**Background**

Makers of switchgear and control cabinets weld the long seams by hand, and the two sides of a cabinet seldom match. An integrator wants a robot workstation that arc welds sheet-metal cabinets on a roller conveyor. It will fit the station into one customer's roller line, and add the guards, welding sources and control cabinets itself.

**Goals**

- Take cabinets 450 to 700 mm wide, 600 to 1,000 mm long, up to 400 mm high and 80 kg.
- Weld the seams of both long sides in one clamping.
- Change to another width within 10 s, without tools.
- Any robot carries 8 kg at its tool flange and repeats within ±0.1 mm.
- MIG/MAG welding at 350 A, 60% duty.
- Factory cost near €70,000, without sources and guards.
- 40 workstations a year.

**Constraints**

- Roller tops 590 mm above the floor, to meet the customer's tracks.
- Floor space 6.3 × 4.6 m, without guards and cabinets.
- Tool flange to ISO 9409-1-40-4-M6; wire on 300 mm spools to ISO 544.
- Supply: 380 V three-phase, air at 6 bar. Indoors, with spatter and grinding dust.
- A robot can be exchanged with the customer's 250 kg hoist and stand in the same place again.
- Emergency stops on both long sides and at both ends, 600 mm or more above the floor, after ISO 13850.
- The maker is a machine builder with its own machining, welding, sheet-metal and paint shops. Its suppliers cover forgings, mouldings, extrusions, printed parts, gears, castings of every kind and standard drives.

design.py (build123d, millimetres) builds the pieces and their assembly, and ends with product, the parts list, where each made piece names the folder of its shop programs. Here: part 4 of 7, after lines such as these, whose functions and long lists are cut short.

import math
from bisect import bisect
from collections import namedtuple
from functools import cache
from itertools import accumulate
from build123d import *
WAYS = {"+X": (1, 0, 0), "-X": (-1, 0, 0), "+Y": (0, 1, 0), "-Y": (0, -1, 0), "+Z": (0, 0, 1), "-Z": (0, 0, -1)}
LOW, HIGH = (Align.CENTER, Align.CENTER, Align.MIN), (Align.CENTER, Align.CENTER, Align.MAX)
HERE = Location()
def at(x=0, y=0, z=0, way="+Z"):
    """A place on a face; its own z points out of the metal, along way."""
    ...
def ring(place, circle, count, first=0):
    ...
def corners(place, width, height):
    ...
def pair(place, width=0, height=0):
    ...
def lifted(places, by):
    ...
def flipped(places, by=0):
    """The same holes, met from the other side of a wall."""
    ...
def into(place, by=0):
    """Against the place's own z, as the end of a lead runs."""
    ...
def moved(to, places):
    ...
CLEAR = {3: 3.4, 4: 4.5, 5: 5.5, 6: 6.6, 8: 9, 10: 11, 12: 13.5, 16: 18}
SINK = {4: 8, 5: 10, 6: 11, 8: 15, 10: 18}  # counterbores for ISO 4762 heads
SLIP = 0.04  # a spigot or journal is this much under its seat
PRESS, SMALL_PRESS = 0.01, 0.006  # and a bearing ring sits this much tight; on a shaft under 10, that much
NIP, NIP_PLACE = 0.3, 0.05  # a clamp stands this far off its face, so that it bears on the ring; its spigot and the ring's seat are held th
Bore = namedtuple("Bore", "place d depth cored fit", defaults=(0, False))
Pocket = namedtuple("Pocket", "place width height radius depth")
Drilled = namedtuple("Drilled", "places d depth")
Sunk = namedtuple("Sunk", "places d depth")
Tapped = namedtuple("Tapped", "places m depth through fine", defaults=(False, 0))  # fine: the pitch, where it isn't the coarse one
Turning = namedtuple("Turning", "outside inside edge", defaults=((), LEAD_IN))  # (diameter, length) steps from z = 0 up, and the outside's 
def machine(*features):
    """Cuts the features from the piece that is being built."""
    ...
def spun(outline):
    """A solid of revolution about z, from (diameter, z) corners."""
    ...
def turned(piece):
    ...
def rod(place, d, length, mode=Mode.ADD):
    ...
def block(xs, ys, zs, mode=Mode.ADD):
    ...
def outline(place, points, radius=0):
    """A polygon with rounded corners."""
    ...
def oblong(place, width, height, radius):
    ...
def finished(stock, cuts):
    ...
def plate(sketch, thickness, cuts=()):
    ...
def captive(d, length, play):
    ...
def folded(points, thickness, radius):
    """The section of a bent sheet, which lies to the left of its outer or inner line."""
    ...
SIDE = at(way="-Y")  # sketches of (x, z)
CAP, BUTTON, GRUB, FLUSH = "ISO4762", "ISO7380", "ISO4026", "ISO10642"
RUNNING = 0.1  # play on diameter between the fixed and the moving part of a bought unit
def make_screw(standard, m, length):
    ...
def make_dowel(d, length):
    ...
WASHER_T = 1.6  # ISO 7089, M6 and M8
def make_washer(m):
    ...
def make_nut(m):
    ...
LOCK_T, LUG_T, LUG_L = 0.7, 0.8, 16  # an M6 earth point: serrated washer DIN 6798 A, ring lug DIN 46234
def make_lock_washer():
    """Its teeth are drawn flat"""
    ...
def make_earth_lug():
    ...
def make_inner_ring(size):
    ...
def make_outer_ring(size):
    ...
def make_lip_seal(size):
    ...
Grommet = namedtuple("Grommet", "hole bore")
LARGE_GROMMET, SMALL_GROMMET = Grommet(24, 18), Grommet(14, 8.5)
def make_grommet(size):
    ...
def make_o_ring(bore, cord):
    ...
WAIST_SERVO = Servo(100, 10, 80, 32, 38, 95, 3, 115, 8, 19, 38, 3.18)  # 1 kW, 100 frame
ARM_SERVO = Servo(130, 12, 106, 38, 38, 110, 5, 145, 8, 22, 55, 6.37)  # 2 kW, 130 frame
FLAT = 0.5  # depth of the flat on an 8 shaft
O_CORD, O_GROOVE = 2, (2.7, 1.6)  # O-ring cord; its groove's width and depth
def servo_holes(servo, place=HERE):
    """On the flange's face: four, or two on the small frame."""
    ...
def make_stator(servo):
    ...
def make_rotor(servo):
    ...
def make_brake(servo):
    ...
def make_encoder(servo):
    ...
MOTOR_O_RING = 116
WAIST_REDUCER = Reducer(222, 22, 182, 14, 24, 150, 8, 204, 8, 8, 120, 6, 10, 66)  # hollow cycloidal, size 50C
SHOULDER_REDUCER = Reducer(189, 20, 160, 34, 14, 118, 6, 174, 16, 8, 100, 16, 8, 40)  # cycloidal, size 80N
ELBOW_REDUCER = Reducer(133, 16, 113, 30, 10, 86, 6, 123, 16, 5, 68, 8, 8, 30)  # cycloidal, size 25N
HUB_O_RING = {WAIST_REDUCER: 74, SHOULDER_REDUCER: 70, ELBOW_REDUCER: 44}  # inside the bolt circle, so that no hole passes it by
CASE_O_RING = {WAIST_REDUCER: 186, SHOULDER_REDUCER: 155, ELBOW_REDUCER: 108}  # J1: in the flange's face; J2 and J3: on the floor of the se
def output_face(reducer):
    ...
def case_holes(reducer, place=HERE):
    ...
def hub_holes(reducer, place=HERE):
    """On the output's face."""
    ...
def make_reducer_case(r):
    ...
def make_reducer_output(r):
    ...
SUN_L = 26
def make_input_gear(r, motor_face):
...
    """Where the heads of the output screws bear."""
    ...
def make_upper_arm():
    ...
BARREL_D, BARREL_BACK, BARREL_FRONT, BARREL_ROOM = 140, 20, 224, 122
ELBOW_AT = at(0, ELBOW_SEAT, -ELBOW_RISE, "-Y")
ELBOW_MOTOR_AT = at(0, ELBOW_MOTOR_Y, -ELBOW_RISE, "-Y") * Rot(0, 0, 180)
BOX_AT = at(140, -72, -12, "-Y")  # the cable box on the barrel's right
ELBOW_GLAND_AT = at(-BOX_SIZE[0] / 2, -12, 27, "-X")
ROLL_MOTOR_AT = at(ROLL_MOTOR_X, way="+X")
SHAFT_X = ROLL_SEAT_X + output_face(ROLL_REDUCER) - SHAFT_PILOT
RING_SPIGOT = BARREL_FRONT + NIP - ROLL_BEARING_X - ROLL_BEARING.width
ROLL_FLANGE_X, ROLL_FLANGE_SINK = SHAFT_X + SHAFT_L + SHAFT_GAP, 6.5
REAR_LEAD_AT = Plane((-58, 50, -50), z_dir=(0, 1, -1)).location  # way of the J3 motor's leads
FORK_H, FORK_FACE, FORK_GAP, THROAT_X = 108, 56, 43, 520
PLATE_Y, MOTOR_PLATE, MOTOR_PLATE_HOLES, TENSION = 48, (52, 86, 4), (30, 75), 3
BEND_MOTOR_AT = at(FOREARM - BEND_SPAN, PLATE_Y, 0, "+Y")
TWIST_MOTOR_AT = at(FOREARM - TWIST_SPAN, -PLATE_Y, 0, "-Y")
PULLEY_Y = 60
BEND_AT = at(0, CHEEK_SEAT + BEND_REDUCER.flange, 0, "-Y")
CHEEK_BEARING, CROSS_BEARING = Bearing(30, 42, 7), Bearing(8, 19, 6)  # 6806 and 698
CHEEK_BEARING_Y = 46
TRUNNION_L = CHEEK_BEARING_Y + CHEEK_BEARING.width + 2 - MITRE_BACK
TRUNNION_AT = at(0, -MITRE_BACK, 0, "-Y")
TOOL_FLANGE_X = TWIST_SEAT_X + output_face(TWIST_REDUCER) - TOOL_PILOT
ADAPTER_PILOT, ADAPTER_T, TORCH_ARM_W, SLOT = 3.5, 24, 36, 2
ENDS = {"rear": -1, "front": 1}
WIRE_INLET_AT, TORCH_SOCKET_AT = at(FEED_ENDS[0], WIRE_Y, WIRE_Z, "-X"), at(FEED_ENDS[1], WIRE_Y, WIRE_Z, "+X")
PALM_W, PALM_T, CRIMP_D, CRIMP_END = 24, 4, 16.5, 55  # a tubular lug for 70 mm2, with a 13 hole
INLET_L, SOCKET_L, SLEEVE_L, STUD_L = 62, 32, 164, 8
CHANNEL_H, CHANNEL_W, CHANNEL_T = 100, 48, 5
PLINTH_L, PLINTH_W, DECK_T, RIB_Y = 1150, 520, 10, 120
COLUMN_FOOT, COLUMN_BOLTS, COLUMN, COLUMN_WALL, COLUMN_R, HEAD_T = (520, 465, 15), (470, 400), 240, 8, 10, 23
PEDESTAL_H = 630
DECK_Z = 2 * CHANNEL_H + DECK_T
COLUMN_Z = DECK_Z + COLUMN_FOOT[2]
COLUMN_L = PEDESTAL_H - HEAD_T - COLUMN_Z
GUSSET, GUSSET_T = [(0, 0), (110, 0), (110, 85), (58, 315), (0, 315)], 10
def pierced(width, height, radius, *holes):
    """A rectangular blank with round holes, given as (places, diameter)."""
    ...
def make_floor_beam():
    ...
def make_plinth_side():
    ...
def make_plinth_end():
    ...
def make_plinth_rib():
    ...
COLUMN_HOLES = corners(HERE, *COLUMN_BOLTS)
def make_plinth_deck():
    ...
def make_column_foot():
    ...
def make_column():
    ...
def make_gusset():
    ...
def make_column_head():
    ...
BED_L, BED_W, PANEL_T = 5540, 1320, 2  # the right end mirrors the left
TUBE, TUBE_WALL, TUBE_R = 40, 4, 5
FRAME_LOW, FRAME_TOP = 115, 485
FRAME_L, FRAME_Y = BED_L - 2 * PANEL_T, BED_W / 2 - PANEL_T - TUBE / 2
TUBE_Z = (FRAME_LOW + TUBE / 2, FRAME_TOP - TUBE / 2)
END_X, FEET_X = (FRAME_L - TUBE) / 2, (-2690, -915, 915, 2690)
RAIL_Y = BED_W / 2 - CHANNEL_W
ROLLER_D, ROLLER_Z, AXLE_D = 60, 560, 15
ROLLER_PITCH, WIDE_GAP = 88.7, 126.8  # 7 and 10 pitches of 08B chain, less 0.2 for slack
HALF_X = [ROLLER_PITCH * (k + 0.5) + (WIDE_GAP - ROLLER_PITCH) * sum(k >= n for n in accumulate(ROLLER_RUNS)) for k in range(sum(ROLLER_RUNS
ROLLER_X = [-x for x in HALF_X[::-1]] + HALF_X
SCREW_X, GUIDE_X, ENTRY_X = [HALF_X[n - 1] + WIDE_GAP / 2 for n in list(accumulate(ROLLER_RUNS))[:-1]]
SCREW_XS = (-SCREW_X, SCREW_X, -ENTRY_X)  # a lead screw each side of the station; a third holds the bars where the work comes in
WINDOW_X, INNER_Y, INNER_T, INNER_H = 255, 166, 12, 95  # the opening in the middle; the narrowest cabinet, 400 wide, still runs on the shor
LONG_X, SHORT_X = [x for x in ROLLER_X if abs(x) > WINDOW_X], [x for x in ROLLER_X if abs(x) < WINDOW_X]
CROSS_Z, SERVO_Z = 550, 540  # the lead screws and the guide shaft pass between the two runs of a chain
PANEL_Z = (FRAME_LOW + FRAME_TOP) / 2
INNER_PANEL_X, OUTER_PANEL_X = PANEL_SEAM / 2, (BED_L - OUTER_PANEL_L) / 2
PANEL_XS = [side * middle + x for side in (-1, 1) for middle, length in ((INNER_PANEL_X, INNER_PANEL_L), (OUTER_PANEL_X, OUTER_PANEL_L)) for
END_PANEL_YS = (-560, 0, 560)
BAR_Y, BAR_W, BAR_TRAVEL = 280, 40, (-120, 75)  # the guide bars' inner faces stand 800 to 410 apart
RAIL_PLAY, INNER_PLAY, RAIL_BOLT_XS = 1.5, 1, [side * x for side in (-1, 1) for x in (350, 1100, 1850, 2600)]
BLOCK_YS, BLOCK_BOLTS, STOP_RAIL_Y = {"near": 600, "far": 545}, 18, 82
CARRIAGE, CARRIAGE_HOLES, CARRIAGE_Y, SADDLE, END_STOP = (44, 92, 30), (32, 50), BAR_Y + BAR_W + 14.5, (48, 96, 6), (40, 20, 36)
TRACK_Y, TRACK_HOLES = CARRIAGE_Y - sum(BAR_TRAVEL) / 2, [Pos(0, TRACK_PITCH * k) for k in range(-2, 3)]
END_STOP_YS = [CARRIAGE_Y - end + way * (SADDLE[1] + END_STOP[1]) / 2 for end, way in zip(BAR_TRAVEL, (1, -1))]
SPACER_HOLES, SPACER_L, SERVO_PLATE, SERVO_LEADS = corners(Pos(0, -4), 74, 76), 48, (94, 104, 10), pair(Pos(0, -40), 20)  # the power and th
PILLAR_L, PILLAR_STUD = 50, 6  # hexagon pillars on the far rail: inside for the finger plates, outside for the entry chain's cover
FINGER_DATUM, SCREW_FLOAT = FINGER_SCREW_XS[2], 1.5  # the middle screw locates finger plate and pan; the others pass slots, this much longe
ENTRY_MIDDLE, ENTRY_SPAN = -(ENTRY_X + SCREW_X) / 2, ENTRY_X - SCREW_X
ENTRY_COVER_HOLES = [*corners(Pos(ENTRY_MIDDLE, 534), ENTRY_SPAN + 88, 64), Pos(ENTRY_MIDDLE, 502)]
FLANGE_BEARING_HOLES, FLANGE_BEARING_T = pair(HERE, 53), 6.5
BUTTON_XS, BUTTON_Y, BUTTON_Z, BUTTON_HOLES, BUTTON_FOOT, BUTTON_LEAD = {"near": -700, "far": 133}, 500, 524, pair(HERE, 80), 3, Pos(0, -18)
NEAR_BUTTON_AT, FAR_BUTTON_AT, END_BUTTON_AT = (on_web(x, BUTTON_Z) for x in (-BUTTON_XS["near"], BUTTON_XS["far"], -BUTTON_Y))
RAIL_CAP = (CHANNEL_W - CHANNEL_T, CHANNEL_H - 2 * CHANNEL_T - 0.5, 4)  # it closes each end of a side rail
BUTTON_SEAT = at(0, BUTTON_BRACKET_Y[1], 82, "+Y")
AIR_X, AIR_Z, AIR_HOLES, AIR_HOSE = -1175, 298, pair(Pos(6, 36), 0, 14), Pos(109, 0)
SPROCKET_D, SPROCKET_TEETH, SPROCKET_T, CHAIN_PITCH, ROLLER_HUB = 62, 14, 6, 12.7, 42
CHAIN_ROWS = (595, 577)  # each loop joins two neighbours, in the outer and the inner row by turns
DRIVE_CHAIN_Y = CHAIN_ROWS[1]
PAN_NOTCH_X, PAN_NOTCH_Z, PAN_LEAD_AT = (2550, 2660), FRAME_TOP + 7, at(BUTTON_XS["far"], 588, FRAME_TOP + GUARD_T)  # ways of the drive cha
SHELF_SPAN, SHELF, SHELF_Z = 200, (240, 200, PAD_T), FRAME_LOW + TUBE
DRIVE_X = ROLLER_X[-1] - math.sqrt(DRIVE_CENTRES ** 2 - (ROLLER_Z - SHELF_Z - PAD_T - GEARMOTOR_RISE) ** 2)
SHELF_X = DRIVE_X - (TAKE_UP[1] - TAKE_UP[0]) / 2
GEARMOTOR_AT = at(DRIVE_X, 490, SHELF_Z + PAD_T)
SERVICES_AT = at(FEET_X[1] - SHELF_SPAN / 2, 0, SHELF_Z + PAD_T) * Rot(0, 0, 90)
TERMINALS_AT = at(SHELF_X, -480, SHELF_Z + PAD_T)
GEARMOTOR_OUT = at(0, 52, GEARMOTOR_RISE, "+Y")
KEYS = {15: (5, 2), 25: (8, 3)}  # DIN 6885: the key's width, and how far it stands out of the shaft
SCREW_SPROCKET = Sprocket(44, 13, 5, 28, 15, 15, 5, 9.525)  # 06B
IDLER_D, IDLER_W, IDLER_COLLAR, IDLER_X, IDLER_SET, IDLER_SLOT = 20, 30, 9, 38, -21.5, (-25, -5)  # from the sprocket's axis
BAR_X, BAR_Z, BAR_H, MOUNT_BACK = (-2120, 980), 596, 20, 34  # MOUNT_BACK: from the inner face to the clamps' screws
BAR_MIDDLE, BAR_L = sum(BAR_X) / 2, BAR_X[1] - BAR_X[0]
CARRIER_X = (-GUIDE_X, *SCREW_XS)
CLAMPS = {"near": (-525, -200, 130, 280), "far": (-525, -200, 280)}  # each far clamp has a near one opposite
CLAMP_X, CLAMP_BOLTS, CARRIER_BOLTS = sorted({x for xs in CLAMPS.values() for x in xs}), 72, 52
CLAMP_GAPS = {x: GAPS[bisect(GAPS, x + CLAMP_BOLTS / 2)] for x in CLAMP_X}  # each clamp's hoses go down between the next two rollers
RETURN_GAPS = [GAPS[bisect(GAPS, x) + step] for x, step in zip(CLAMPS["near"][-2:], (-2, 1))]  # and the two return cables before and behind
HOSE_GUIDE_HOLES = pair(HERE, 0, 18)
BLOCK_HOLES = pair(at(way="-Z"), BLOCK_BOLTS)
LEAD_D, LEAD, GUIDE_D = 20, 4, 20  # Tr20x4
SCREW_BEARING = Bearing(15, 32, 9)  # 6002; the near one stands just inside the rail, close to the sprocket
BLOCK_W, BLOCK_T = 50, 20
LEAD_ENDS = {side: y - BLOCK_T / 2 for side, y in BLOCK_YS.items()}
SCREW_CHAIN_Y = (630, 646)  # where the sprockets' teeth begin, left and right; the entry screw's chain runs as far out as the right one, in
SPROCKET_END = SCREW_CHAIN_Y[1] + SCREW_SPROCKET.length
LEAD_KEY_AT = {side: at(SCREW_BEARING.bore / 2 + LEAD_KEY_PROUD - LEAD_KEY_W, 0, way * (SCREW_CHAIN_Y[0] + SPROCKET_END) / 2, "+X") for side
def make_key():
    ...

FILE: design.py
def make_lead_screw(*driven):
    """Along z, toward the near rail: a left and a right thread, and a journal at each end; the driven ends run on through their rail to a sprocket."""
    journal = SCREW_BEARING.bore + PRESS
    near, far = (SPROCKET_END - end if side in driven else BLOCK_T for side, end in LEAD_ENDS.items())
    with BuildPart() as screw:
        add(Pos(0, 0, -LEAD_ENDS["far"] - far) * turned(Turning([(journal, far), (18, 4), (LEAD_D, sum(LEAD_ENDS.values()) - 8), (18, 4), (journal, near)])))
        add([LEAD_KEY_AT[side] * make_key() for side in driven], mode=Mode.SUBTRACT)
    return screw.part


FLANGE_BEARING_SEAT = Pos(0, 0, 3)


def make_flange_bearing():
    """Housing and outer ring; it takes the entry chain's pull next to the sprocket"""
    with BuildPart() as housing:
        with BuildSketch():
            Circle(21)
            SlotOverall(67, 16)
        extrude(amount=FLANGE_BEARING_T)
        rod(HERE, 42, 13)
        rod(HERE, SCREW_BEARING.outside - 4, 13, Mode.SUBTRACT)
        add(FLANGE_BEARING_SEAT * make_outer_ring(SCREW_BEARING))
        machine(Drilled(lifted(FLANGE_BEARING_HOLES, FLANGE_BEARING_T), CLEAR[5], FLANGE_BEARING_T))
    return housing.part


# The entry chain's cover closes the far rail's channel and carries the chain's roller; its own y is up, and its z points to the rail
ENTRY_COVER_T, ENTRY_COVER_L, ENTRY_COVER_Z, ENTRY_COVER_TAB = 4, ENTRY_SPAN + 132, (FRAME_TOP + 7, FRAME_TOP + 93), 48
ENTRY_COVER_AT = at(y=RAIL_Y + CHANNEL_T + PILLAR_L + ENTRY_COVER_T, way="-Y")


def entry_cover_openings():
    with BuildSketch() as openings:
        with Locations(ENTRY_COVER_HOLES[-1]):
            Circle(CLEAR[5] / 2)
        with Locations(*ENTRY_COVER_HOLES[:-1]):  # the middle screw locates the cover; those at the corners pass slots
            SlotCenterToCenter(2 * SCREW_FLOAT, CLEAR[5])
        with Locations((IDLER_X - ENTRY_X, CROSS_Z + sum(IDLER_SLOT) / 2)):
            SlotCenterToCenter(IDLER_SLOT[1] - IDLER_SLOT[0], CLEAR[6], rotation=90)
    return openings.sketch


def make_entry_cover():
    first, last = ENTRY_MIDDLE - ENTRY_COVER_L / 2, ENTRY_MIDDLE + ENTRY_COVER_L / 2
    with BuildPart() as cover:
        section = folded([(first, ENTRY_COVER_TAB), (first, 0), (last, 0), (last, ENTRY_COVER_TAB)], ENTRY_COVER_T, ENTRY_COVER_T)
        extrude(at(y=ENTRY_COVER_Z[1], way="-Y") * section, ENTRY_COVER_Z[1] - ENTRY_COVER_Z[0])
        extrude(entry_cover_openings(), ENTRY_COVER_T, mode=Mode.SUBTRACT)
    return cover.part


GUIDE_TAPS = Tapped([at(way="-Z"), at(z=2 * RAIL_Y)], 8, 15)
GUIDE_SHAFT = Turning([(GUIDE_D, 2 * RAIL_Y)])


def make_guide_shaft():
    return finished(turned(GUIDE_SHAFT), [GUIDE_TAPS])


BLOCK_RISE = CROSS_Z - FRAME_TOP
BLOCK_SEAT = at(0, -BLOCK_T / 2, BLOCK_RISE, "-Y")
SCREW_BLOCK_CUTS = [Tapped(BLOCK_HOLES, 6, 15), Bore(BLOCK_SEAT, SCREW_BEARING.outside - PRESS, SCREW_BEARING.width, 0, True), Bore(BLOCK_SEAT * Pos(0, 0, -SCREW_BEARING.width), 28, BLOCK_T - SCREW_BEARING.width)]


def make_screw_block():
    with BuildPart() as support:
        Box(BLOCK_W, BLOCK_T, BLOCK_RISE + BLOCK_W / 2, align=LOW)
        machine(*SCREW_BLOCK_CUTS)
    return support.part


SPACER = Turning([(10, SPACER_L)], [(CLEAR[5], SPACER_L)])
GEARHEAD_HOLES, GEARHEAD_SPIGOT, GEARHEAD_SHAFT = ring(HERE, 52, 4), 40, SCREW_SPROCKET.bore
SERVO_AT = at(0, -RAIL_Y - CHANNEL_T - SPACER_L, SERVO_Z, "-Y")
SERVO_PLATE_CUTS = [Bore(at(z=SERVO_PLATE[2]), GEARHEAD_SPIGOT, SERVO_PLATE[2], GEARHEAD_SPIGOT - 2, True), Drilled(lifted(GEARHEAD_HOLES, SERVO_PLATE[2]), CLEAR[5], SERVO_PLATE[2]),
                    Drilled(lifted(SPACER_HOLES, SERVO_PLATE[2]), CLEAR[5], SERVO_PLATE[2]), Drilled(lifted(SERVO_LEADS, SERVO_PLATE[2]), SMALL_GROMMET.hole, SERVO_PLATE[2]),
                    *(Pocket(slot, CLEAR[6], IDLER_SLOT[1] - IDLER_SLOT[0] + CLEAR[6], 3.25, SERVO_PLATE[2] + 0.3) for slot in pair(at(0, sum(IDLER_SLOT) / 2, SERVO_PLATE[2]), 2 * IDLER_X))]
GEARHEAD_TAPS = Tapped(flipped(GEARHEAD_HOLES), 5, 10)


def make_spacer():
    return turned(SPACER)


def servo_plate_outline():
    return pierced(*SERVO_PLATE[:2], 4, ([HERE], GEARHEAD_SPIGOT - 2))


def make_servo_plate():
    return plate(servo_plate_outline(), SERVO_PLATE[2], SERVO_PLATE_CUTS)


def make_gearhead():
    with BuildPart() as gearhead:
        rod(HERE, 62, 50)
        extrude(oblong(at(z=50), 60, 60, 6), 34)
        rod(at(way="-Z"), GEARHEAD_SPIGOT - SLIP, 3)
        add(at(z=-3, way="-Z") * spun([*captive(GEARHEAD_SHAFT, 40, RUNNING), (0, 0)]), mode=Mode.SUBTRACT)
        machine(GEARHEAD_TAPS)
    return gearhead.part


def make_bar_servo():
    with BuildPart() as servo:
        extrude(oblong(at(z=84), 60, 60, 9), 112)
        add(at(z=196) * turned(Turning([(56, 30)])))
        block((-18, 18), (-47, -26), (168, 194))
    return servo.part


# The air clamps on the bars: each looks along its own z, toward the middle of the bed. Drawn in, the pads lie 5 behind the bars' faces, which are set 20 wider than the cabinet.
# The far pads run out their whole stroke at 6 bar and are the datum; the near ones press the cabinet on them at 3 bar, with half their stroke to spare.
# Two far pads hold the work at every length: from 900 up the pair of clamps at -200 stays drawn in, and below that the pair at -525.
CYLINDER, CYLINDER_L, CYLINDER_HOLES, PISTON_D, PISTON_ROD = 52, 76, 40, 40, 16
STROKES, CLAMPED = {"near": 30, "far": 15}, 15
MOUNT_T, MOUNT_W, MOUNT_RISE, MOUNT_FOOT = 16, 90, 34, 14
MOUNT_TOP = MOUNT_RISE - 5
MOUNT_FRONT = at(z=MOUNT_T)
MOUNT_BOLTS = pair(at(0, MOUNT_FOOT - MOUNT_RISE, MOUNT_T / 2, "+Y"), CLAMP_BOLTS)
CYLINDER_MOUNT_CUTS = [Bore(MOUNT_FRONT, PISTON_ROD + 2, MOUNT_T), Drilled(corners(MOUNT_FRONT, CYLINDER_HOLES, CYLINDER_HOLES), CLEAR[5], MOUNT_T),
                       Sunk(corners(MOUNT_FRONT, CYLINDER_HOLES, CYLINDER_HOLES), SINK[5], 6), Drilled(MOUNT_BOLTS, CLEAR[6], MOUNT_FOOT)]
CYLINDER_TAPS = Tapped(corners(HERE, CYLINDER_HOLES, CYLINDER_HOLES), 5, 12)
ROD_OUT, ROD_FLATS = MOUNT_T + 3, 14
ROD_TAP = Tapped([at(z=ROD_OUT)], 8, 14)
PAD_D, PAD_L, PAD_SINK = 40, 18, 6
CLAMP_PAD = Turning([(PAD_D, PAD_L)], [(CLEAR[8], PAD_L - PAD_SINK), (SINK[8] + 1, PAD_SINK)], 2)
# The two near pads before the stop are of copper, and take the welding current back. A disc and a bush of laminate part pad and lug from rod and screw, so no current strays
# through the frame. These two rods have flats and can't turn, and the disc's two grooves key the lug to them. A spring washer spreads the screw's load on the bush and keeps it up
INSULATOR_KEY, INSULATOR_WEB, PAD_BUSH_D, PAD_BUSH_FLANGE = 2, 2, 11, (21, 1.5)
PAD_WASHER = (18, 2)  # DIN 6796, 2.6 high when free, and pressed flat
INSULATOR_T, RETURN_PAD_L, RETURN_PAD_SINK = INSULATOR_WEB + 2 * INSULATOR_KEY, PAD_L - INSULATOR_WEB - PALM_T, PAD_SINK + PAD_WASHER[1] + PAD_BUSH_FLANGE[1]
PAD_INSULATOR = Turning([(PAD_D, INSULATOR_T)], [(PAD_BUSH_D, INSULATOR_T)])
PAD_INSULATOR_CUTS = [Pocket(at(z=INSULATOR_T), PAD_D + 12, PALM_W + 0.2, 5.1, INSULATOR_KEY), Pocket(at(way="-Z"), 22, ROD_FLATS + 0.1, 3.1, INSULATOR_KEY)]
RETURN_PAD = Turning([(PAD_D, RETURN_PAD_L)], [(PAD_BUSH_D, RETURN_PAD_L - RETURN_PAD_SINK), (PAD_BUSH_FLANGE[0] + 1, RETURN_PAD_SINK)], 1.5)
PAD_BUSH_TOP = PAD_L - PAD_SINK - PAD_WASHER[1]
PAD_BUSH_L = PAD_BUSH_TOP - 0.5
PAD_BUSH = Turning([(PAD_BUSH_D - 0.1, PAD_BUSH_L - PAD_BUSH_FLANGE[1]), PAD_BUSH_FLANGE], [(8.2, PAD_BUSH_L)], 0.3)


def cylinder_mount_outline():
    half, shoulder = CYLINDER / 2 + 2, MOUNT_FOOT - MOUNT_RISE
    right = [(MOUNT_W / 2, -MOUNT_RISE), (MOUNT_W / 2, shoulder), (half, shoulder), (half, MOUNT_TOP)]
    return outline(HERE, [*right, *[(-x, y) for x, y in right[::-1]]], 3.2)


def make_cylinder_mount():
    return plate(cylinder_mount_outline(), MOUNT_T, CYLINDER_MOUNT_CUTS)


def piston_line(stroke, play):
    """Of a cylinder whose front lies in z = 0: the piston with its rod, or, with a stroke, the bore in which they run."""
    back = 10 - CYLINDER_L
    return [(0, back), (PISTON_D + play, back), (PISTON_D + play, back + 18 + stroke), (PISTON_ROD + play, back + 18 + stroke)]


CYLINDER_PORTS = [at(0, CYLINDER / 2 + 22, z, "+Y") for z in (-14, 8 - CYLINDER_L)]
REED_SLOTS = 16


def piston_shape(stroke, play, flats, end):
    line = piston_line(stroke, play)
    with BuildPart() as piston:
        add(spun([*line, (PISTON_ROD + play, end), (0, end)]))
        for side in (-1, 1) if flats else ():
            block((-PISTON_ROD, PISTON_ROD), (side * (ROD_FLATS + play) / 2, side * PISTON_ROD), (line[-1][1], end), Mode.SUBTRACT)
    return piston.part


def make_cylinder(stroke, flats=False):
    with BuildPart() as cylinder:
        with BuildSketch():
            RectangleRounded(CYLINDER, CYLINDER, 6)
            with PolarLocations(CYLINDER / 2, 3, 180, 270), GridLocations(1, REED_SLOTS, 1, 2):  # slots for the reed switches
                Rectangle(7, 4, mode=Mode.SUBTRACT)
        extrude(amount=-CYLINDER_L)
        for port in CYLINDER_PORTS:  # throttle valves
            rod(port * Rot(180, 0, 0), 12, 23)
            rod(port, 6, 12)
        add(piston_shape(stroke, RUNNING, flats, 0), mode=Mode.SUBTRACT)
        machine(CYLINDER_TAPS)
    return cylinder.part


def make_piston(flats=False):
    return finished(piston_shape(0, 0, flats, ROD_OUT), [ROD_TAP])


def make_clamp_pad():
    return turned(CLAMP_PAD)


def make_return_pad():
    return turned(RETURN_PAD)


def make_pad_insulator():
    return finished(turned(PAD_INSULATOR), PAD_INSULATOR_CUTS)


def make_pad_washer():
    d, thickness = PAD_WASHER
    return spun([(8.4, 0), (d, 0), (d, thickness), (8.4, thickness)])


def make_pad_bush():
    return turned(PAD_BUSH)


# Each clamp's two hoses and its switch lead share a spatter-proof sleeve, as thick as a return cable. A steel tube on an arm under the bar takes it between the rollers.
# From there it hangs in the gap's own plane, in a loop with slack for the bar's travel, to a gland in the hose tray
HOSE_SLEEVE_D, HOSE_ARM_T, HOSE_ARM_W, HOSE_REACH = 17, 4, 32, 110
HOSE_TUBE_D, HOSE_TUBE_WALL, HOSE_TUBE_L, HOSE_TUBE_PROUD = 22, 1.5, 84, 4
HOSE_TUBE_AT = Pos(0, HOSE_REACH, HOSE_ARM_T + HOSE_TUBE_PROUD - HOSE_TUBE_L / 2)
HOSE_TUBE_ENDS = [HOSE_TUBE_AT * at(z=way * HOSE_TUBE_L / 2, way=name) for way, name in ((1, "+Z"), (-1, "-Z"))]
TUBE_GROMMET = Grommet(HOSE_TUBE_D - 2 * HOSE_TUBE_WALL, HOSE_SLEEVE_D)
HOSE_TRAY_X, HOSE_TRAY_W, HOSE_TRAY_H, HOSE_TRAY_T = (FEET_X[1] + 6, FEET_X[2] + 10), 220, 64, 4
HOSE_TRAY_FLOOR, GLAND_Z, GLAND_M, GLAND_PITCH, GLAND_STUD, GLAND_NUT = SHELF_Z + HOSE_TRAY_T, 194, 25, 1.5, 8, 28
DROPS = [*((side, CLAMP_GAPS[x]) for side, xs in CLAMPS.items() for x in xs), *(("near", x) for x in RETURN_GAPS)]
TRAY_GLANDS = [at(x, WAYS[way][1] * HOSE_TRAY_W / 2, GLAND_Z, way) for side, x in DROPS for way in ["-Y" if side == "near" else "+Y"]]
POWER_SOCKET_HOLES, POWER_SOCKET_FOOT, POWER_STUD = pair(HERE, 0, 50), 5, at(46, 0, 21, "+X")
RETURN_SOCKETS = pair(at(840, 0, HOSE_TRAY_FLOOR) * Rot(0, 0, 180), 0, 80)  # the two welding sources' return leads plug in here
HOSE_TRAY_CUTS = [Tapped(TRAY_GLANDS, GLAND_M, HOSE_TRAY_T, True, GLAND_PITCH), Tapped([socket * hole for socket in RETURN_SOCKETS for hole in POWER_SOCKET_HOLES], 4, HOSE_TRAY_T, True)]


def hose_arm_outline():
    middle = Pos(0, -HOSE_REACH / 2)
    return pierced(HOSE_ARM_W, HOSE_REACH + HOSE_ARM_W, 10, (moved(middle, HOSE_GUIDE_HOLES), CLEAR[5]), ([middle * HOSE_TUBE_AT], HOSE_TUBE_D + 0.2))


def make_hose_arm():
    return plate(hose_arm_outline(), HOSE_ARM_T)


def make_hose_tube():
    with BuildPart() as tube:
        Cylinder(HOSE_TUBE_D / 2, HOSE_TUBE_L)
        Cylinder(HOSE_TUBE_D / 2 - HOSE_TUBE_WALL, HOSE_TUBE_L, mode=Mode.SUBTRACT)
    return tube.part


def make_hose_tray():
    half, top = HOSE_TRAY_W / 2, SHELF_Z + HOSE_TRAY_H
    with BuildPart() as tray:
        extrude(at(HOSE_TRAY_X[0], way="+X") * folded([(-half, top), (-half, SHELF_Z), (half, SHELF_Z), (half, top)], HOSE_TRAY_T, HOSE_TRAY_T), HOSE_TRAY_X[1] - HOSE_TRAY_X[0])
        machine(*HOSE_TRAY_CUTS)
    return tray.part


def make_tray_gland():
    with BuildPart() as gland:
        add(spun([(0, -GLAND_STUD), (GLAND_M, -GLAND_STUD), (GLAND_M, GLAND_NUT - 2), (GLAND_M - 4, GLAND_NUT), (0, GLAND_NUT)]))
        for z, height in ((0, 5), (11, 12)):
            with BuildSketch(at(z=z)):
                RegularPolygon(14.5, 6, major_radius=False)
            extrude(amount=height)
        rod(at(z=-GLAND_STUD), HOSE_SLEEVE_D, GLAND_STUD + GLAND_NUT, Mode.SUBTRACT)
    return gland.part


def make_power_socket():
    """A 50-70 welding socket for a 13 mm pin, in its insulating block, with an M12 stud behind."""
    with BuildPart() as socket:
        extrude(oblong(HERE, 36, 62, 5), POWER_SOCKET_FOOT)
        extrude(oblong(POWER_STUD * Pos(0, 0, -68), 38, 2 * POWER_STUD.position.Z, 6), 48)
        rod(POWER_STUD * Pos(0, 0, -20), 12, 20)
        rod(POWER_STUD * Pos(0, 0, -68), 13, 30, Mode.SUBTRACT)
        rod(POWER_STUD * Pos(0, 0, -68), 31, 8, Mode.SUBTRACT)
        machine(Drilled(lifted(POWER_SOCKET_HOLES, POWER_SOCKET_FOOT), CLEAR[4], POWER_SOCKET_FOOT))
    return socket.part


# The stop: a blade on a guided cylinder, which rises in the first gap between rollers beyond the last clamps
GATE_X, GATE_TOP, GATE_STROKE, GATE_BAR = (HALF_X[3] + HALF_X[4]) / 2, 468, 50, (24, 300, 100)
GATE_AT = at(GATE_X, 0, GATE_TOP)
STOP_RAIL_T, STOP_RAIL_H, STOP_RAIL_XS, BELLY = 16, 40, (-WINDOW_X, WINDOW_X, SCREW_X), (110, 100)  # its two rails run through the window, and dip under the blade to hold the cylinder
GATE_W, GATE_H, GATE_PLATE, GATE_RODS, GATE_SINK = 2 * STOP_RAIL_Y - STOP_RAIL_T, 100, 16, 110, 44
GATE_BOLTS = corners(Pos(0, -43), 40, 50)
GATE_TAPS = Tapped([at(hole.position.X, WAYS[way][1] * GATE_W / 2, hole.position.Y, way) for way in ("-Y", "+Y") for hole in GATE_BOLTS], 8, 16)
GATE_BAR_HOLES = pair(at(z=GATE_BAR[2]), 0, 54)
GATE_PLATE_TAPS = Tapped(lifted(GATE_BAR_HOLES, GATE_PLATE + 1 - GATE_BAR[2]), 10, GATE_PLATE, True)
GATE_BAR_CUTS = [Drilled(GATE_BAR_HOLES, CLEAR[10], GATE_BAR[2]), Sunk(GATE_BAR_HOLES, SINK[10], GATE_SINK)]
TIE, TIE_XS = (24, 300, 40), (-177, 250)  # two bars across the rails; the first one's switch slows the rollers, the second one's brings them to a creep
TIE_HOLES, SWITCH_AT, SWITCH_L, SWITCH_TIP = pair(at(z=TIE[2]), 0, 2 * STOP_RAIL_Y), at(z=TIE[2]), 45, 21
SWITCH_PITCH = 1  # M12x1, IEC 60947-5-2
TIE_CUTS = [Drilled(TIE_HOLES, CLEAR[6], TIE[2]), Sunk(TIE_HOLES, SINK[6], 10), Tapped([SWITCH_AT], 12, TIE[2], True, SWITCH_PITCH)]
STOP_RAIL_CUTS = [Tapped([at(x, 0, STOP_RAIL_T / 2, "-Y") for x in STOP_RAIL_XS], 6, 15), Tapped([at(x, STOP_RAIL_H, STOP_RAIL_T / 2, "+Y") for x in TIE_XS], 6, 12),
                  Drilled(moved(Pos(GATE_X, GATE_TOP - FRAME_TOP, STOP_RAIL_T), GATE_BOLTS), CLEAR[8], STOP_RAIL_T)]


def stop_rail_outline():
    first, last, (width, depth) = STOP_RAIL_XS[0] - TUBE / 2, STOP_RAIL_XS[-1] + TUBE / 2, BELLY
    dip = lambda half, top, bottom: [(GATE_X - half, top), (GATE_X - half, bottom), (GATE_X + half, bottom), (GATE_X + half, top)]
    return outline(HERE, [(first, 0), *dip(width / 2, 0, -depth), (last, 0), (last, STOP_RAIL_H), *dip(GATE_BAR[0] / 2 + 4, STOP_RAIL_H, -6)[::-1], (first, STOP_RAIL_H)], 5)


def make_stop_rail():
    return plate(stop_rail_outline(), STOP_RAIL_T, STOP_RAIL_CUTS)


def make_rail_tie():
    with BuildPart() as tie:
        Box(*TIE, align=LOW)
        machine(*TIE_CUTS)
    return tie.part


def gate_rods(stroke, play, mode):
    low = 8 - GATE_H
    add(spun([(0, low), (50 + play, low), (50 + play, low + 16 + stroke), (20 + play, low + 16 + stroke), (20 + play, 1), (0, 1)]), mode=mode)
    for place in pair(at(z=low), 0, GATE_RODS):
        rod(place, 25 + play, 1 - low, mode)


def make_stop_cylinder():
    with BuildPart() as cylinder:
        extrude(oblong(HERE, 64, GATE_W, 3), -GATE_H)
        gate_rods(GATE_STROKE, RUNNING, Mode.SUBTRACT)
        machine(GATE_TAPS)
    return cylinder.part


def make_stop_slide():
    with BuildPart() as slide:
        extrude(oblong(at(z=1), 50, GATE_W - 4, 3), GATE_PLATE)
        gate_rods(0, 0, Mode.ADD)
        machine(GATE_PLATE_TAPS)
    return slide.part


def make_stop_bar():
    with BuildPart() as bar:
        Box(*GATE_BAR, align=LOW)
        machine(*GATE_BAR_CUTS)
    return bar.part


def make_proximity_switch():
    """Upright, with its lock nut; its face lies 4 under the work, and its lead leaves below."""
    return spun([(0, SWITCH_TIP - SWITCH_L), (12, SWITCH_TIP - SWITCH_L), (12, 0), (17, 0), (17, 4), (12, 4), (12, SWITCH_TIP), (0, SWITCH_TIP)])


# ================================================================ the cell as it stands

Stand = namedtuple("Stand", "x y facing angles")  # angles: J1 to J6 from the upright pose
STANDS = {"near": Stand(35, -1510, 90, (87, -62, 64, -4, 84, 112)), "far": Stand(240, 1265, -90, (82, -65, 64, 0, 91, -87))}
SIDES = {"near": -1, "far": 1}
RIDES_ON = {"J1 centre gear": "turret", "J1 rotor": "turret", "J2 rotor": "turret", "J3 rotor": "elbow", "J4 rotor": "elbow", "feed gear": "elbow", "rear feed roll": "elbow", "front feed roll": "elbow",
            "J5 rotor": "forearm", "J5 input": "forearm", "J6 rotor": "forearm", "J6 cross shaft": "wrist", "J6 input": "wrist"}
PRESSURE_PARTS = {part: [f"{end} pressure {part}" for end in ENDS] for part in ("arm", "roll", "knob")}


def link_frames(stand):
    j1, j2, j3, j4, j5, j6 = stand.angles
    frames = {"pedestal": Pos(stand.x, stand.y) * Rot(0, 0, stand.facing)}
    frames["base"] = frames["pedestal"] * Pos(0, 0, PEDESTAL_H)
    frames["turret"] = frames["base"] * Rot(0, 0, j1)
    frames["upper arm"] = frames["turret"] * Pos(SHOULDER_X, 0, SHOULDER_Z) * Rot(0, j2, 0)
    frames["elbow"] = frames["upper arm"] * Pos(0, 0, UPPER_ARM) * Rot(0, j3, 0) * Pos(0, 0, ELBOW_RISE)
    frames["forearm"] = frames["elbow"] * Rot(j4, 0, 0)
    frames["wrist"] = frames["forearm"] * Pos(FOREARM, 0, 0) * Rot(0, j5, 0)
    frames["flange"] = frames["wrist"] * Rot(j6, 0, 0)
    return frames | {rotor: frames[link] for rotor, link in RIDES_ON.items()} | {name: frames["elbow"] for names in PRESSURE_PARTS.values() for name in names}


FRAMES = {side: link_frames(stand) for side, stand in STANDS.items()}
Copy = namedtuple("Copy", "name side body frame place piece")
COPIES, PIECES = {}, {}


def body_of(side, link):
    return "ground" if link in ("pedestal", "base") else f"{side} {link}"


def fit(name, piece, links, places=HERE):
    """The copies of a piece. links: a link of the arm, which gives them on both arms; or a body of the conveyor; or one of these for each place."""
    places = places if isinstance(places, list) else [places]
    links = links if isinstance(links, list) else [links] * len(places)
    on_arm, new, known = links[0] in FRAMES["near"], [], COPIES.setdefault(name, [])
    for side in STANDS if on_arm else [None]:
        for link, place in zip(links, places):
            frame = FRAMES[side][link] if on_arm else HERE
            new.append(Copy(f"{name}-{len(known) + len(new) + 1}", side, body_of(side, link) if on_arm else link, frame, frame * place, piece))
    known += new
    return [copy.place * piece for copy in new]


def screws(name, standard, m, length, links, places):
    PIECES[name] = {"bought": f"{standard} M{m}x{length}", "finish": "blackened steel"}
    return fit(name, make_screw(standard, m, length), links, places)


def on_flat(place, shaft, z, length, flat=FLAT):
    """Of a set screw that bears on a shaft's flat."""
    return place * at(shaft / 2 - flat + length, 0, z, "+X")


def both_ends(place):
    return [place, Rot(0, 0, 180) * place]


def sides_of(place):
    """A place on the far side of the bed, and its mirror image on the near side, each with its own z pointing outward."""
    x, y, z = place
    return [at(x, -y, z, "-Y"), at(x, y, z, "+Y") * Rot(0, 0, 180)]


def on_spindle_tubes(near, far):
    """Two places on each lead screw's tube, each with its own y pointing outward."""
    return [Pos(x, side * y, FRAME_TOP) * Rot(0, 0, 90 - 90 * side) for x in SCREW_XS for side, y in ((-1, near), (1, far))]


def under_top(x, y):
    """Inside a tube of the frame's top, for a screw that looks up."""
    return at(x, y, FRAME_TOP - TUBE_WALL, "-Z")


WAIST_ROTOR_AT = at(WAIST_MOTOR_X, 0, WAIST_TOP, "-Z")
PINION_AT = at(WAIST_MOTOR_X, 0, GEAR_Z - 1)
SHOULDER_INPUT_AT, ELBOW_INPUT_AT = SHOULDER_AT * Rot(0, 0, -90), ELBOW_AT * Rot(0, 0, 180)
ARM_MOTORS = (["turret", "elbow"], [SHOULDER_MOTOR_AT, ELBOW_MOTOR_AT])
FORK_MOTORS = [BEND_MOTOR_AT, TWIST_MOTOR_AT]
BEND_IN_FORK = Pos(FOREARM, 0, 0) * BEND_AT
CROSS_AT = at(way="-Y") * Rot(0, 0, 180 / MITRE_TEETH)
PULLEY_BODIES = ["J5 rotor", "J5 input", "J6 rotor", "J6 cross shaft"]
PULLEYS = [BEND_MOTOR_AT * Pos(0, 0, PULLEY_Y - PLATE_Y), at(FOREARM, PULLEY_Y, 0, "+Y"), TWIST_MOTOR_AT * Pos(0, 0, PULLEY_Y - PLATE_Y), CROSS_AT * Pos(0, 0, PULLEY_Y)]
MITRES = (["J6 cross shaft", "J6 input"], [CROSS_AT, at(way="+X")])
BELT_COVERS = [at(y=FORK_FACE, way="+Y"), at(y=-FORK_FACE, way="-Y")]
CAP_AT = at(FOREARM, -CHEEK_BEARING_Y, 0, "-Y")
CROSS_BEARINGS = [TRUNNION_AT, TRUNNION_AT * Pos(0, 0, TRUNNION_L - CROSS_BEARING.width)]
MOTOR_FLANGE_AT, ROLL_SHAFT_AT = ROLL_MOTOR_AT, at(SHAFT_X, way="+X")
CLAMP_RING_AT, ROLL_FLANGE_AT = at(BARREL_FRONT + NIP - RING_SPIGOT, way="+X"), at(ROLL_FLANGE_X, way="+X")
TOOL_FLANGE_AT, ADAPTER_AT = at(TOOL_FLANGE_X, way="+X"), at(FLANGE_X - ADAPTER_PILOT, way="+X")
SPINDLE_AT = SPOOL_AT * Pos(*SPINDLE_XZ) * Rot(0, 180, 0)
WIRE_GUIDE_AT = SPOOL_AT * GUIDE_POST_AT * at(z=WIRE_GUIDE_RISE, way="-X")
SLEEVE_AT = TORCH_SOCKET_AT * Pos(0, 0, PALM_T + SOCKET_L)
O_SINK = O_CORD / 2 - O_GROOVE[1]
GLANDS = (["turret", "elbow"], [TURRET_GLAND_AT, BOX_AT * ELBOW_GLAND_AT])

ACROSS = Rot(0, 0, 90)
LONG_ROLLERS, FAR_ROLLERS, NEAR_ROLLERS = ([f"{kind} roller {k + 1}" for k in range(len(xs))] for kind, xs in (("long", LONG_X), ("far", SHORT_X), ("near", SHORT_X)))
LONG_AT, SHORT_AT = ([at(x, 0, ROLLER_Z, "+Y") for x in xs] for xs in (LONG_X, SHORT_X))
INNER_PANELS, OUTER_PANELS = ([at(end * x, WAYS[way][1] * (BED_W / 2 - PANEL_T), PANEL_Z, way) for way in ("-Y", "+Y") for end in (-1, 1)] for x in (INNER_PANEL_X, OUTER_PANEL_X))
END_PANELS = [at(side * FRAME_L / 2, 0, PANEL_Z, way) for side, way in ((-1, "-X"), (1, "+X"))]
AIR_AT = at(AIR_X, -BED_W / 2, AIR_Z, "-Y")
DRIVE_SHAFT_AT = GEARMOTOR_AT * GEARMOTOR_OUT
DRIVE_SPROCKET_AT = at(DRIVE_X, DRIVE_CHAIN_Y + SPROCKET_T / 2, DRIVE_SHAFT_AT.position.Z, "-Y")
DRIVE_SPAN = Vector(ROLLER_X[-1] - DRIVE_X, 0, ROLLER_Z - DRIVE_SHAFT_AT.position.Z)
DRIVE_CHAIN_AT = Plane((DRIVE_X, DRIVE_CHAIN_Y, DRIVE_SHAFT_AT.position.Z), x_dir=DRIVE_SPAN, z_dir=(0, 1, 0)).location
LOOPS = {span: [k for k in range(len(ROLLER_X) - 1) if math.isclose(ROLLER_X[k + 1] - ROLLER_X[k], span)] for span in (ROLLER_PITCH, WIDE_GAP)}
LOOPS_AT = {span: [at(ROLLER_X[k], CHAIN_ROWS[k % 2], ROLLER_Z, "+Y") for k in numbers] for span, numbers in LOOPS.items()}
BARS = ["near bar", "far bar"]
BARS_AT = [Pos(BAR_MIDDLE, side * (BAR_Y + BAR_W / 2), BAR_Z + BAR_H / 2) * Rot(90 - 90 * side, 0, 0) for side in (-1, 1)]
CARRIERS = [place for x in CARRIER_X for place in sides_of((x, BAR_Y + BAR_W, CROSS_Z))]
LEAD_SCREWS, LEAD_BODIES = [at(x, 0, CROSS_Z, "-Y") for x in SCREW_XS], ["left screw", "right screw", "entry screw"]
LEAD_NAMES = ["Middle lead screw", "Lead screw", "Entry lead screw"]
SCREW_BLOCKS, TRACKS, CARRIAGES = on_spindle_tubes(*BLOCK_YS.values()), on_spindle_tubes(TRACK_Y, TRACK_Y), on_spindle_tubes(CARRIAGE_Y, CARRIAGE_Y)
SADDLES, END_STOPS = lifted(CARRIAGES, CARRIAGE[2]), [place for y in END_STOP_YS for place in on_spindle_tubes(y, y)]
SCREW_BEARINGS = [block_at * BLOCK_SEAT * Rot(180, 0, 0) for block_at in SCREW_BLOCKS]
SCREW_SPROCKETS = ([at(x, -y, z, "-Y") for end, y in zip(SCREW_XS, SCREW_CHAIN_Y) for x, z in ((end, CROSS_Z), (0, SERVO_Z))] +
                   [at(x, SCREW_CHAIN_Y[1], CROSS_Z, "+Y") for x in SCREW_XS[::2]])
SCREW_SPAN = Vector(SCREW_X, CROSS_Z - SERVO_Z)
SCREW_CHAINS = [Plane((0, -y - SCREW_SPROCKET.thickness / 2, SERVO_Z), x_dir=(end, 0, SCREW_SPAN.Y), z_dir=(0, -end, 0)).location for end, y in zip(SCREW_XS, SCREW_CHAIN_Y)]
SPROCKET_BODIES = ["left screw", "bar servo", "right screw", "bar servo", "left screw", "entry screw"]
GEARHEAD_AT = SERVO_AT * Pos(0, 0, SERVO_PLATE[2])
IDLER_BODIES = ["left idler", "right idler", "entry idler"]
IDLERS = [*flipped(pair(SERVO_AT * Pos(0, IDLER_SET), 2 * IDLER_X)), ENTRY_COVER_AT * Pos(IDLER_X - ENTRY_X, CROSS_Z + IDLER_SET, ENTRY_COVER_T)]
IDLER_WASHERS = [into(place, -thickness) for place, thickness in zip(IDLERS, (SERVO_PLATE[2], SERVO_PLATE[2], ENTRY_COVER_T))]
CLAMP_SIDES = [side for side, xs in CLAMPS.items() for x in xs]
CLAMP_BARS, CLAMP_BODIES = [f"{side} bar" for side in CLAMP_SIDES], [f"clamp {k + 1}" for k in range(len(CLAMP_SIDES))]
CLAMPS_AT = [Pos(x, SIDES[side] * (BAR_Y + MOUNT_BACK + MOUNT_T / 2), BAR_Z + BAR_H + MOUNT_RISE) * Rot(0, 0, 90 - 90 * SIDES[side]) * SIDE for side, xs in CLAMPS.items() for x in xs]

PRESSING = len(CLAMPS["near"])
RETURNS = (PRESSING - 2, PRESSING - 1)
PLAIN = [k for k in range(len(CLAMPS_AT)) if k not in RETURNS]
RETURN_BODIES = [CLAMP_BODIES[k] for k in RETURNS]
RETURN_RODS = [CLAMPS_AT[k] * Pos(0, 0, ROD_OUT) * Rot(0, 0, turn) for k, turn in zip(RETURNS, (0, 180))]
RETURN_LUGS = lifted(RETURN_RODS, INSULATOR_WEB)
HOSE_BARS = [f"{side} bar" for side, x in DROPS]
HOSE_GUIDES = [Pos(x, SIDES[side] * (BAR_Y + BAR_W / 2), BAR_Z - HOSE_ARM_T) * Rot(0, 0, 90 - 90 * SIDES[side]) for side, x in DROPS]
GATE_BAR_AT = GATE_AT * Pos(0, 0, GATE_PLATE + 1)
TIES = [at(x, 0, FRAME_TOP + STOP_RAIL_H) for x in TIE_XS]
END_RAILS = both_ends(Pos(CHANNEL_W - FRAME_L / 2, 0, FRAME_TOP) * ACROSS)
RAIL_BOLTS = [under_top(x, side * FRAME_Y) for side in (-1, 1) for x in RAIL_BOLT_XS]
INNER_RAIL_BOLTS = corners(under_top(0, 0), 2 * WINDOW_X, 2 * INNER_Y + INNER_T)
NEAR_RAIL_AT, FAR_RAIL_AT = both_ends(Pos(0, -RAIL_Y, FRAME_TOP) * Rot(0, 0, 180))
RAIL_CAPS = [at(-WAYS[way][0] * (FRAME_L / 2 - 4), CHANNEL_T + RAIL_CAP[0] / 2, CHANNEL_H / 2, way) for way in ("+X", "-X")]
BUTTON_BRACKETS = [*(rail * END_BUTTON_AT for rail in END_RAILS), NEAR_RAIL_AT * NEAR_BUTTON_AT, FAR_RAIL_AT * FAR_BUTTON_AT]
BUTTONS = [bracket * BUTTON_SEAT for bracket in BUTTON_BRACKETS]
BUTTON_LEADS = flipped([bracket * BUTTON_LEAD for bracket in BUTTON_BRACKETS], -CHANNEL_T)
GROMMETS = [AIR_AT * AIR_HOSE, *moved(SERVO_AT, lifted(SERVO_LEADS, -SPACER_L) + flipped(SERVO_LEADS)), *BUTTON_LEADS, PAN_LEAD_AT]
FEET = [Pos(x, side * FRAME_Y) for side in (-1, 1) for x in FEET_X]
SHELVES = [Pos(SHELF_X - DRIVE_X, 0) * GEARMOTOR_AT, SERVICES_AT, TERMINALS_AT]
CROSS_TUBES = [(x, z) for x in FEET_X[1:3] for z in TUBE_Z] + [(x, TUBE_Z[0]) for x in (FEET_X[1] - SHELF_SPAN, SHELF_X - SHELF_SPAN / 2, SHELF_X + SHELF_SPAN / 2)]
PANEL_SCREWS = ([place for x in PANEL_XS for z in TUBE_Z for place in sides_of((x, BED_W / 2, z))] +
                [panel * Pos(y, z - PANEL_Z, PANEL_T) for panel in END_PANELS for y in END_PANEL_YS for z in TUBE_Z])


def sprocket_screw(s, place, length):
    """It bears on the key."""
    return on_flat(place, s.bore, (s.length + s.thickness) / 2, length, -KEYS[s.bore][1])


def each(places, pattern):
    return [place * spot for place in places for spot in pattern]


def times(links, count):
    return [link for link in links for _ in range(count)]


if __name__ == "__main__":
    assembly = Compound(children=[
        # pedestals
        *fit("Floor beam", make_floor_beam(), "pedestal", both_ends(Pos(0, -PLINTH_L / 2))),  # Floor beam
        *fit("Plinth side", make_plinth_side(), "pedestal", both_ends(Pos(PLINTH_W / 2, 0, CHANNEL_H) * ACROSS)),  # Plinth side
        *fit("Plinth end", make_plinth_end(), "pedestal", both_ends(Pos(0, -PLINTH_L / 2, CHANNEL_H))),  # Plinth end
        *fit("Plinth rib", make_plinth_rib(), "pedestal", both_ends(Pos(0, RIB_Y, CHANNEL_H))),  # Plinth rib
        *fit("Plinth deck", make_plinth_deck(), "pedestal", Pos(0, 0, DECK_Z - DECK_T)),  # Plinth deck
        *fit("Column foot", make_column_foot(), "pedestal", Pos(0, 0, DECK_Z)),  # Column foot
        *fit("Column", make_column(), "pedestal", Pos(0, 0, COLUMN_Z + COLUMN_L / 2) * Rot(0, 90, 0)),  # Column
        *fit("Gusset", make_gusset(), "pedestal", [place * at(0, GUSSET_T / 2, 0, "-Y") for place in ring(at(z=COLUMN_Z), COLUMN, 4)]),  # Gusset
        *fit("Column head", make_column_head(), "pedestal", Pos(0, 0, PEDESTAL_H - HEAD_T)),  # Column head
        *screws("Column bolt", CAP, 16, 50, "pedestal", lifted(COLUMN_HOLES, COLUMN_Z)),  # Column bolt
        *fit("Column nut", make_nut(16), "pedestal", [hole * ACROSS for hole in flipped(COLUMN_HOLES, DECK_Z - DECK_T - CHANNEL_T)]),  # Column nut
        # base and J1
        *fit("Base", make_base(), "base"),  # Base
        *screws("Foot bolt", CAP, 16, 45, "base", FOOT_HOLES),  # Foot bolt
        *fit("Foot dowel", make_dowel(DOWEL_D, 32), "base", flipped(FOOT_DOWELS, 18)),  # Foot dowel
        *fit("Stop block", make_stop_block(), "base", at(STOP_X, 0, STOP_SEAT)),  # Stop block
        *screws("Stop screw", CAP, 8, 30, "base", lifted(STOP_HOLES, STOP_H - 9)),  # Stop screw
        *fit("Cable tube", make_cable_tube(), "base", at(z=HUB_Z - TUBE_FLANGE[1])),  # Cable tube
        *fit("Harness clamp", make_harness_clamp(), "base", HARNESS_CLAMP_AT),  # Harness clamp
        *screws("Harness clamp screw", CAP, 6, 30, "base", moved(HARNESS_CLAMP_AT, lifted(HARNESS_HOLES, HARNESS_SEAT))),  # Harness clamp screw
        *fit("Earth lock washer", make_lock_washer(), "base", EARTH_AT),  # Earth lock washer
        *fit("Earth lug", make_earth_lug(), "base", EARTH_AT * Pos(0, 0, LOCK_T)),  # Earth lug
        *screws("Earth screw", CAP, 6, 10, "base", EARTH_AT * Pos(0, 0, LOCK_T + LUG_T)),  # Earth screw
        *fit("Connector plate", make_connector_plate(), "base", PLATE_AT),  # Connector plate
        *screws("Connector plate screw", BUTTON, 5, 12, "base", moved(PLATE_AT, lifted(PLATE_HOLES, PLATE_T))),  # Connector plate screw
        *fit("Socket housing", make_socket_housing(), "base", PLATE_AT * SOCKET_AT[0]),  # Socket housing
        *fit("Encoder socket housing", make_socket_housing(), "base", PLATE_AT * SOCKET_AT[1]),  # Encoder socket housing
        *fit("Socket insert", make_socket_insert(True), "base", PLATE_AT * SOCKET_AT[0]),  # Socket insert
        *fit("Encoder socket insert", make_socket_insert(False), "base", PLATE_AT * SOCKET_AT[1]),  # Encoder socket insert
        *screws("Socket screw", CAP, 4, 8, "base", moved(PLATE_AT, lifted(SOCKET_TAPS, 4))),  # Socket screw
        *fit("Feeder socket", make_round_socket(), "base", PLATE_AT * ROUND_AT),  # Feeder socket
        *fit("Welding inlet", make_welding_inlet(), "base", PLATE_AT * WELD_AT),  # Welding inlet
        *screws("Round socket screw", CAP, 4, 8, "base", moved(PLATE_AT, lifted(ROUND_TAPS, 3))),  # Round socket screw
        *fit("Gas fitting", make_gas_fitting(), "base", PLATE_AT * GAS_AT),  # Gas fitting
        *fit("Gas fitting nut", make_nut(8), "base", flipped([PLATE_AT * GAS_AT], -PLATE_T)),  # Gas fitting nut
        *fit("Standoff", make_standoff(), "base", moved(PLATE_AT, BOARD_TAPS)),  # Standoff
        *fit("Battery board", make_battery_board(), "base", PLATE_AT * BOARD_AT * Pos(0, 0, STANDOFF)),  # Battery board
        *screws("Board screw", CAP, 3, 6, "base", moved(PLATE_AT, lifted(BOARD_TAPS, STANDOFF + BOARD_T))),  # Board screw
        *fit("J1 reducer output", make_reducer_output(WAIST_REDUCER), "base", WAIST_AT),  # J1 reducer output
        *fit("J1 O-ring", make_o_ring(HUB_O_RING[WAIST_REDUCER], O_CORD), "base", WAIST_AT * Pos(0, 0, output_face(WAIST_REDUCER) + O_SINK)),  # J1 O-ring
        *screws("J1 output screw", CAP, 10, 35, "base", lifted(hub_holes(WAIST_REDUCER, WAIST_AT), HUB_Z - WAIST_HUB_SEAT)),  # J1 output screw
        *fit("J1 reducer case", make_reducer_case(WAIST_REDUCER), "turret", WAIST_AT),  # J1 reducer case
        *fit("J1 case O-ring", make_o_ring(CASE_O_RING[WAIST_REDUCER], O_CORD), "turret", WAIST_AT * Pos(0, 0, -O_SINK)),  # J1 case O-ring
        *screws("J1 case screw", CAP, 8, 35, "turret", lifted(case_holes(WAIST_REDUCER, WAIST_AT), WAIST_REDUCER.flange)),  # J1 case screw
        *fit("J1 centre gear", make_centre_gear(), "J1 centre gear", at(z=GEAR_Z)),  # J1 centre gear
        *fit("Centre bearing inner ring", make_inner_ring(CENTRE_BEARING), "J1 centre gear", at(z=CENTRE_BEARING_Z)),  # Centre bearing inner ring
        *fit("Centre bearing outer ring", make_outer_ring(CENTRE_BEARING), "turret", at(z=CENTRE_BEARING_Z)),  # Centre bearing outer ring
        *fit("J1 lip seal", make_lip_seal(WAIST_SEAL), "turret", at(z=WAIST_TOP - SEAL_SINK, way="-Z")),  # J1 lip seal
        *fit("Gear housing", make_gear_housing(), "turret", GEAR_HOUSING_AT),  # Gear housing
        *fit("J1 motor", make_stator(WAIST_SERVO), "turret", WAIST_MOTOR_AT),  # J1 motor
        *fit("J1 brake", make_brake(WAIST_SERVO), "turret", WAIST_MOTOR_AT),  # J1 brake
        *fit("J1 encoder", make_encoder(WAIST_SERVO), "turret", WAIST_MOTOR_AT),  # J1 encoder
        *fit("J1 rotor", make_rotor(WAIST_SERVO), "J1 rotor", WAIST_ROTOR_AT),  # J1 rotor
        *screws("J1 motor screw", CAP, 8, 20, "turret", flipped(servo_holes(WAIST_SERVO, WAIST_MOTOR_AT), -WAIST_SERVO.flange)),  # J1 motor screw
        *fit("J1 pinion", make_waist_pinion(), "J1 rotor", PINION_AT),  # J1 pinion
        *screws("Pinion set screw", GRUB, 6, 8, "J1 rotor", PINION_AT * PINION_TAP.places[0] * Pos(0, 0, WAIST_SERVO.shaft / 2 + 8 - PINION.outside[1][0] / 2)),  # Pinion set screw
        # turret and J2
        *fit("Turret", make_turret(), "turret"),  # Turret
        *screws("Turret screw", CAP, 8, 25, "turret", lifted(TURRET_BOLTS, HOUSING_FLANGE)),  # Turret screw
        *fit("Cable cover", make_cable_cover(), "turret", DIAMOND_AT),  # Cable cover
        *screws("Cable cover screw", BUTTON, 5, 10, "turret", moved(DIAMOND_AT, lifted(DIAMOND_HOLES, COVER_T))),  # Cable cover screw
        *fit("Angled gland", make_conduit_gland(ANGLED_SOCKET), "turret", TURRET_GLAND_AT),  # Angled gland
        *fit("Straight gland", make_conduit_gland(STRAIGHT_SOCKET), "elbow", BOX_AT * ELBOW_GLAND_AT),  # Straight gland
        *screws("Gland screw", CAP, 5, 16, times(GLANDS[0], 2), each(GLANDS[1], pair(at(z=GLAND_T), GLAND_HOLES))),  # Gland screw
        *fit("Large grommet", make_grommet(LARGE_GROMMET), ["turret", "elbow"], [SHOULDER_LEAD_AT, REAR_LEAD_AT]),  # Large grommet
        *fit("Eye bolt", make_eye_bolt(), "turret", EYE_AT),  # Eye bolt
        *fit("Spool bracket", make_spool_bracket(), "turret", SPOOL_AT),  # Spool bracket
        *screws("Spool bracket screw", BUTTON, 8, 16, "turret", [at(x, SPOOL_Y + SPOOL_T, z, "+Y") for x, z in SPOOL_HOLES]),  # Spool bracket screw
        *fit("Spool spindle", make_spool_spindle(), "turret", SPINDLE_AT),  # Spool spindle
        *screws("Spindle screw", BUTTON, 6, 16, "turret", moved(SPOOL_AT * Pos(*SPINDLE_XZ, SPOOL_T), SPINDLE_HOLES)),  # Spindle screw
        *fit("Guide post", make_guide_post(), "turret", SPOOL_AT * GUIDE_POST_AT),  # Guide post
        *screws("Guide post screw", CAP, 4, 16, "turret", moved(SPOOL_AT, SPOOL_BRACKET_CUTS[0].places)),  # Guide post screw
        *fit("Wire guide", make_wire_guide(), "turret", WIRE_GUIDE_AT),  # Wire guide
        *screws("Wire guide screw", CAP, 6, 10, "turret", SPOOL_AT * GUIDE_POST_AT * Pos(0, 0, WIRE_GUIDE_RISE + (WIRE_GUIDE_D - SLIP) / 2 + 10)),  # Wire guide screw
        *fit("J2 reducer case", make_reducer_case(SHOULDER_REDUCER), "turret", SHOULDER_AT),  # J2 reducer case
        *fit("J2 case O-ring", make_o_ring(CASE_O_RING[SHOULDER_REDUCER], O_CORD), "turret", SHOULDER_AT * Pos(0, 0, -SHOULDER_REDUCER.inner - O_GROOVE[1] / 2)),  # J2 case O-ring
        *screws("J2 case screw", CAP, 8, 35, "turret", lifted(case_holes(SHOULDER_REDUCER, SHOULDER_AT), SHOULDER_REDUCER.flange)),  # J2 case screw
        *fit("J2 input gear", make_input_gear(SHOULDER_REDUCER, SHOULDER_MOTOR_Y - SHOULDER_FACE), "J2 rotor", SHOULDER_INPUT_AT),  # J2 input gear
        *screws("J2 gear screw", CAP, 6, 55, "J2 rotor", SHOULDER_AT * Pos(0, 0, SUN_L - SHOULDER_REDUCER.inner - 1)),  # J2 gear screw
        *fit("Arm motor", make_stator(ARM_SERVO), *ARM_MOTORS),  # Arm motor
        *fit("Arm brake", make_brake(ARM_SERVO), *ARM_MOTORS),  # Arm brake
        *fit("Arm encoder", make_encoder(ARM_SERVO), *ARM_MOTORS),  # Arm encoder
        *fit("Arm rotor", make_rotor(ARM_SERVO), ["J2 rotor", "J3 rotor"], ARM_MOTORS[1]),  # Arm rotor
        *fit("Motor O-ring", make_o_ring(MOTOR_O_RING, O_CORD), ARM_MOTORS[0], lifted(ARM_MOTORS[1], O_SINK)),  # Motor O-ring
        *screws("Arm motor screw", CAP, 8, 25, times(ARM_MOTORS[0], 4), each(ARM_MOTORS[1], flipped(servo_holes(ARM_SERVO), -ARM_SERVO.flange))),  # Arm motor screw
        # upper arm and J3
        *fit("Upper arm", make_upper_arm(), "upper arm"),  # Upper arm
        *fit("J2 reducer output", make_reducer_output(SHOULDER_REDUCER), "upper arm", at(y=SHOULDER_FACE, way="-Y")),  # J2 reducer output
        *fit("J2 O-ring", make_o_ring(HUB_O_RING[SHOULDER_REDUCER], O_CORD), "upper arm", at(y=SHOULDER_HUB.face - O_SINK, way="-Y")),  # J2 O-ring
        *fit("Output washer", make_washer(8), "upper arm", arm_hub_holes(SHOULDER_HUB) + arm_hub_holes(ELBOW_HUB)),  # Output washer
        *screws("J2 output screw", CAP, 8, 30, "upper arm", lifted(arm_hub_holes(SHOULDER_HUB), WASHER_T)),  # J2 output screw
        *fit("J3 reducer output", make_reducer_output(ELBOW_REDUCER), "upper arm", at(0, ELBOW_SEAT, UPPER_ARM, "-Y")),  # J3 reducer output
        *fit("J3 O-ring", make_o_ring(HUB_O_RING[ELBOW_REDUCER], O_CORD), "upper arm", at(0, ELBOW_HUB.face - O_SINK, UPPER_ARM, "-Y")),  # J3 O-ring
        *screws("J3 output screw", CAP, 8, 30, "upper arm", lifted(arm_hub_holes(ELBOW_HUB), WASHER_T)),  # J3 output screw
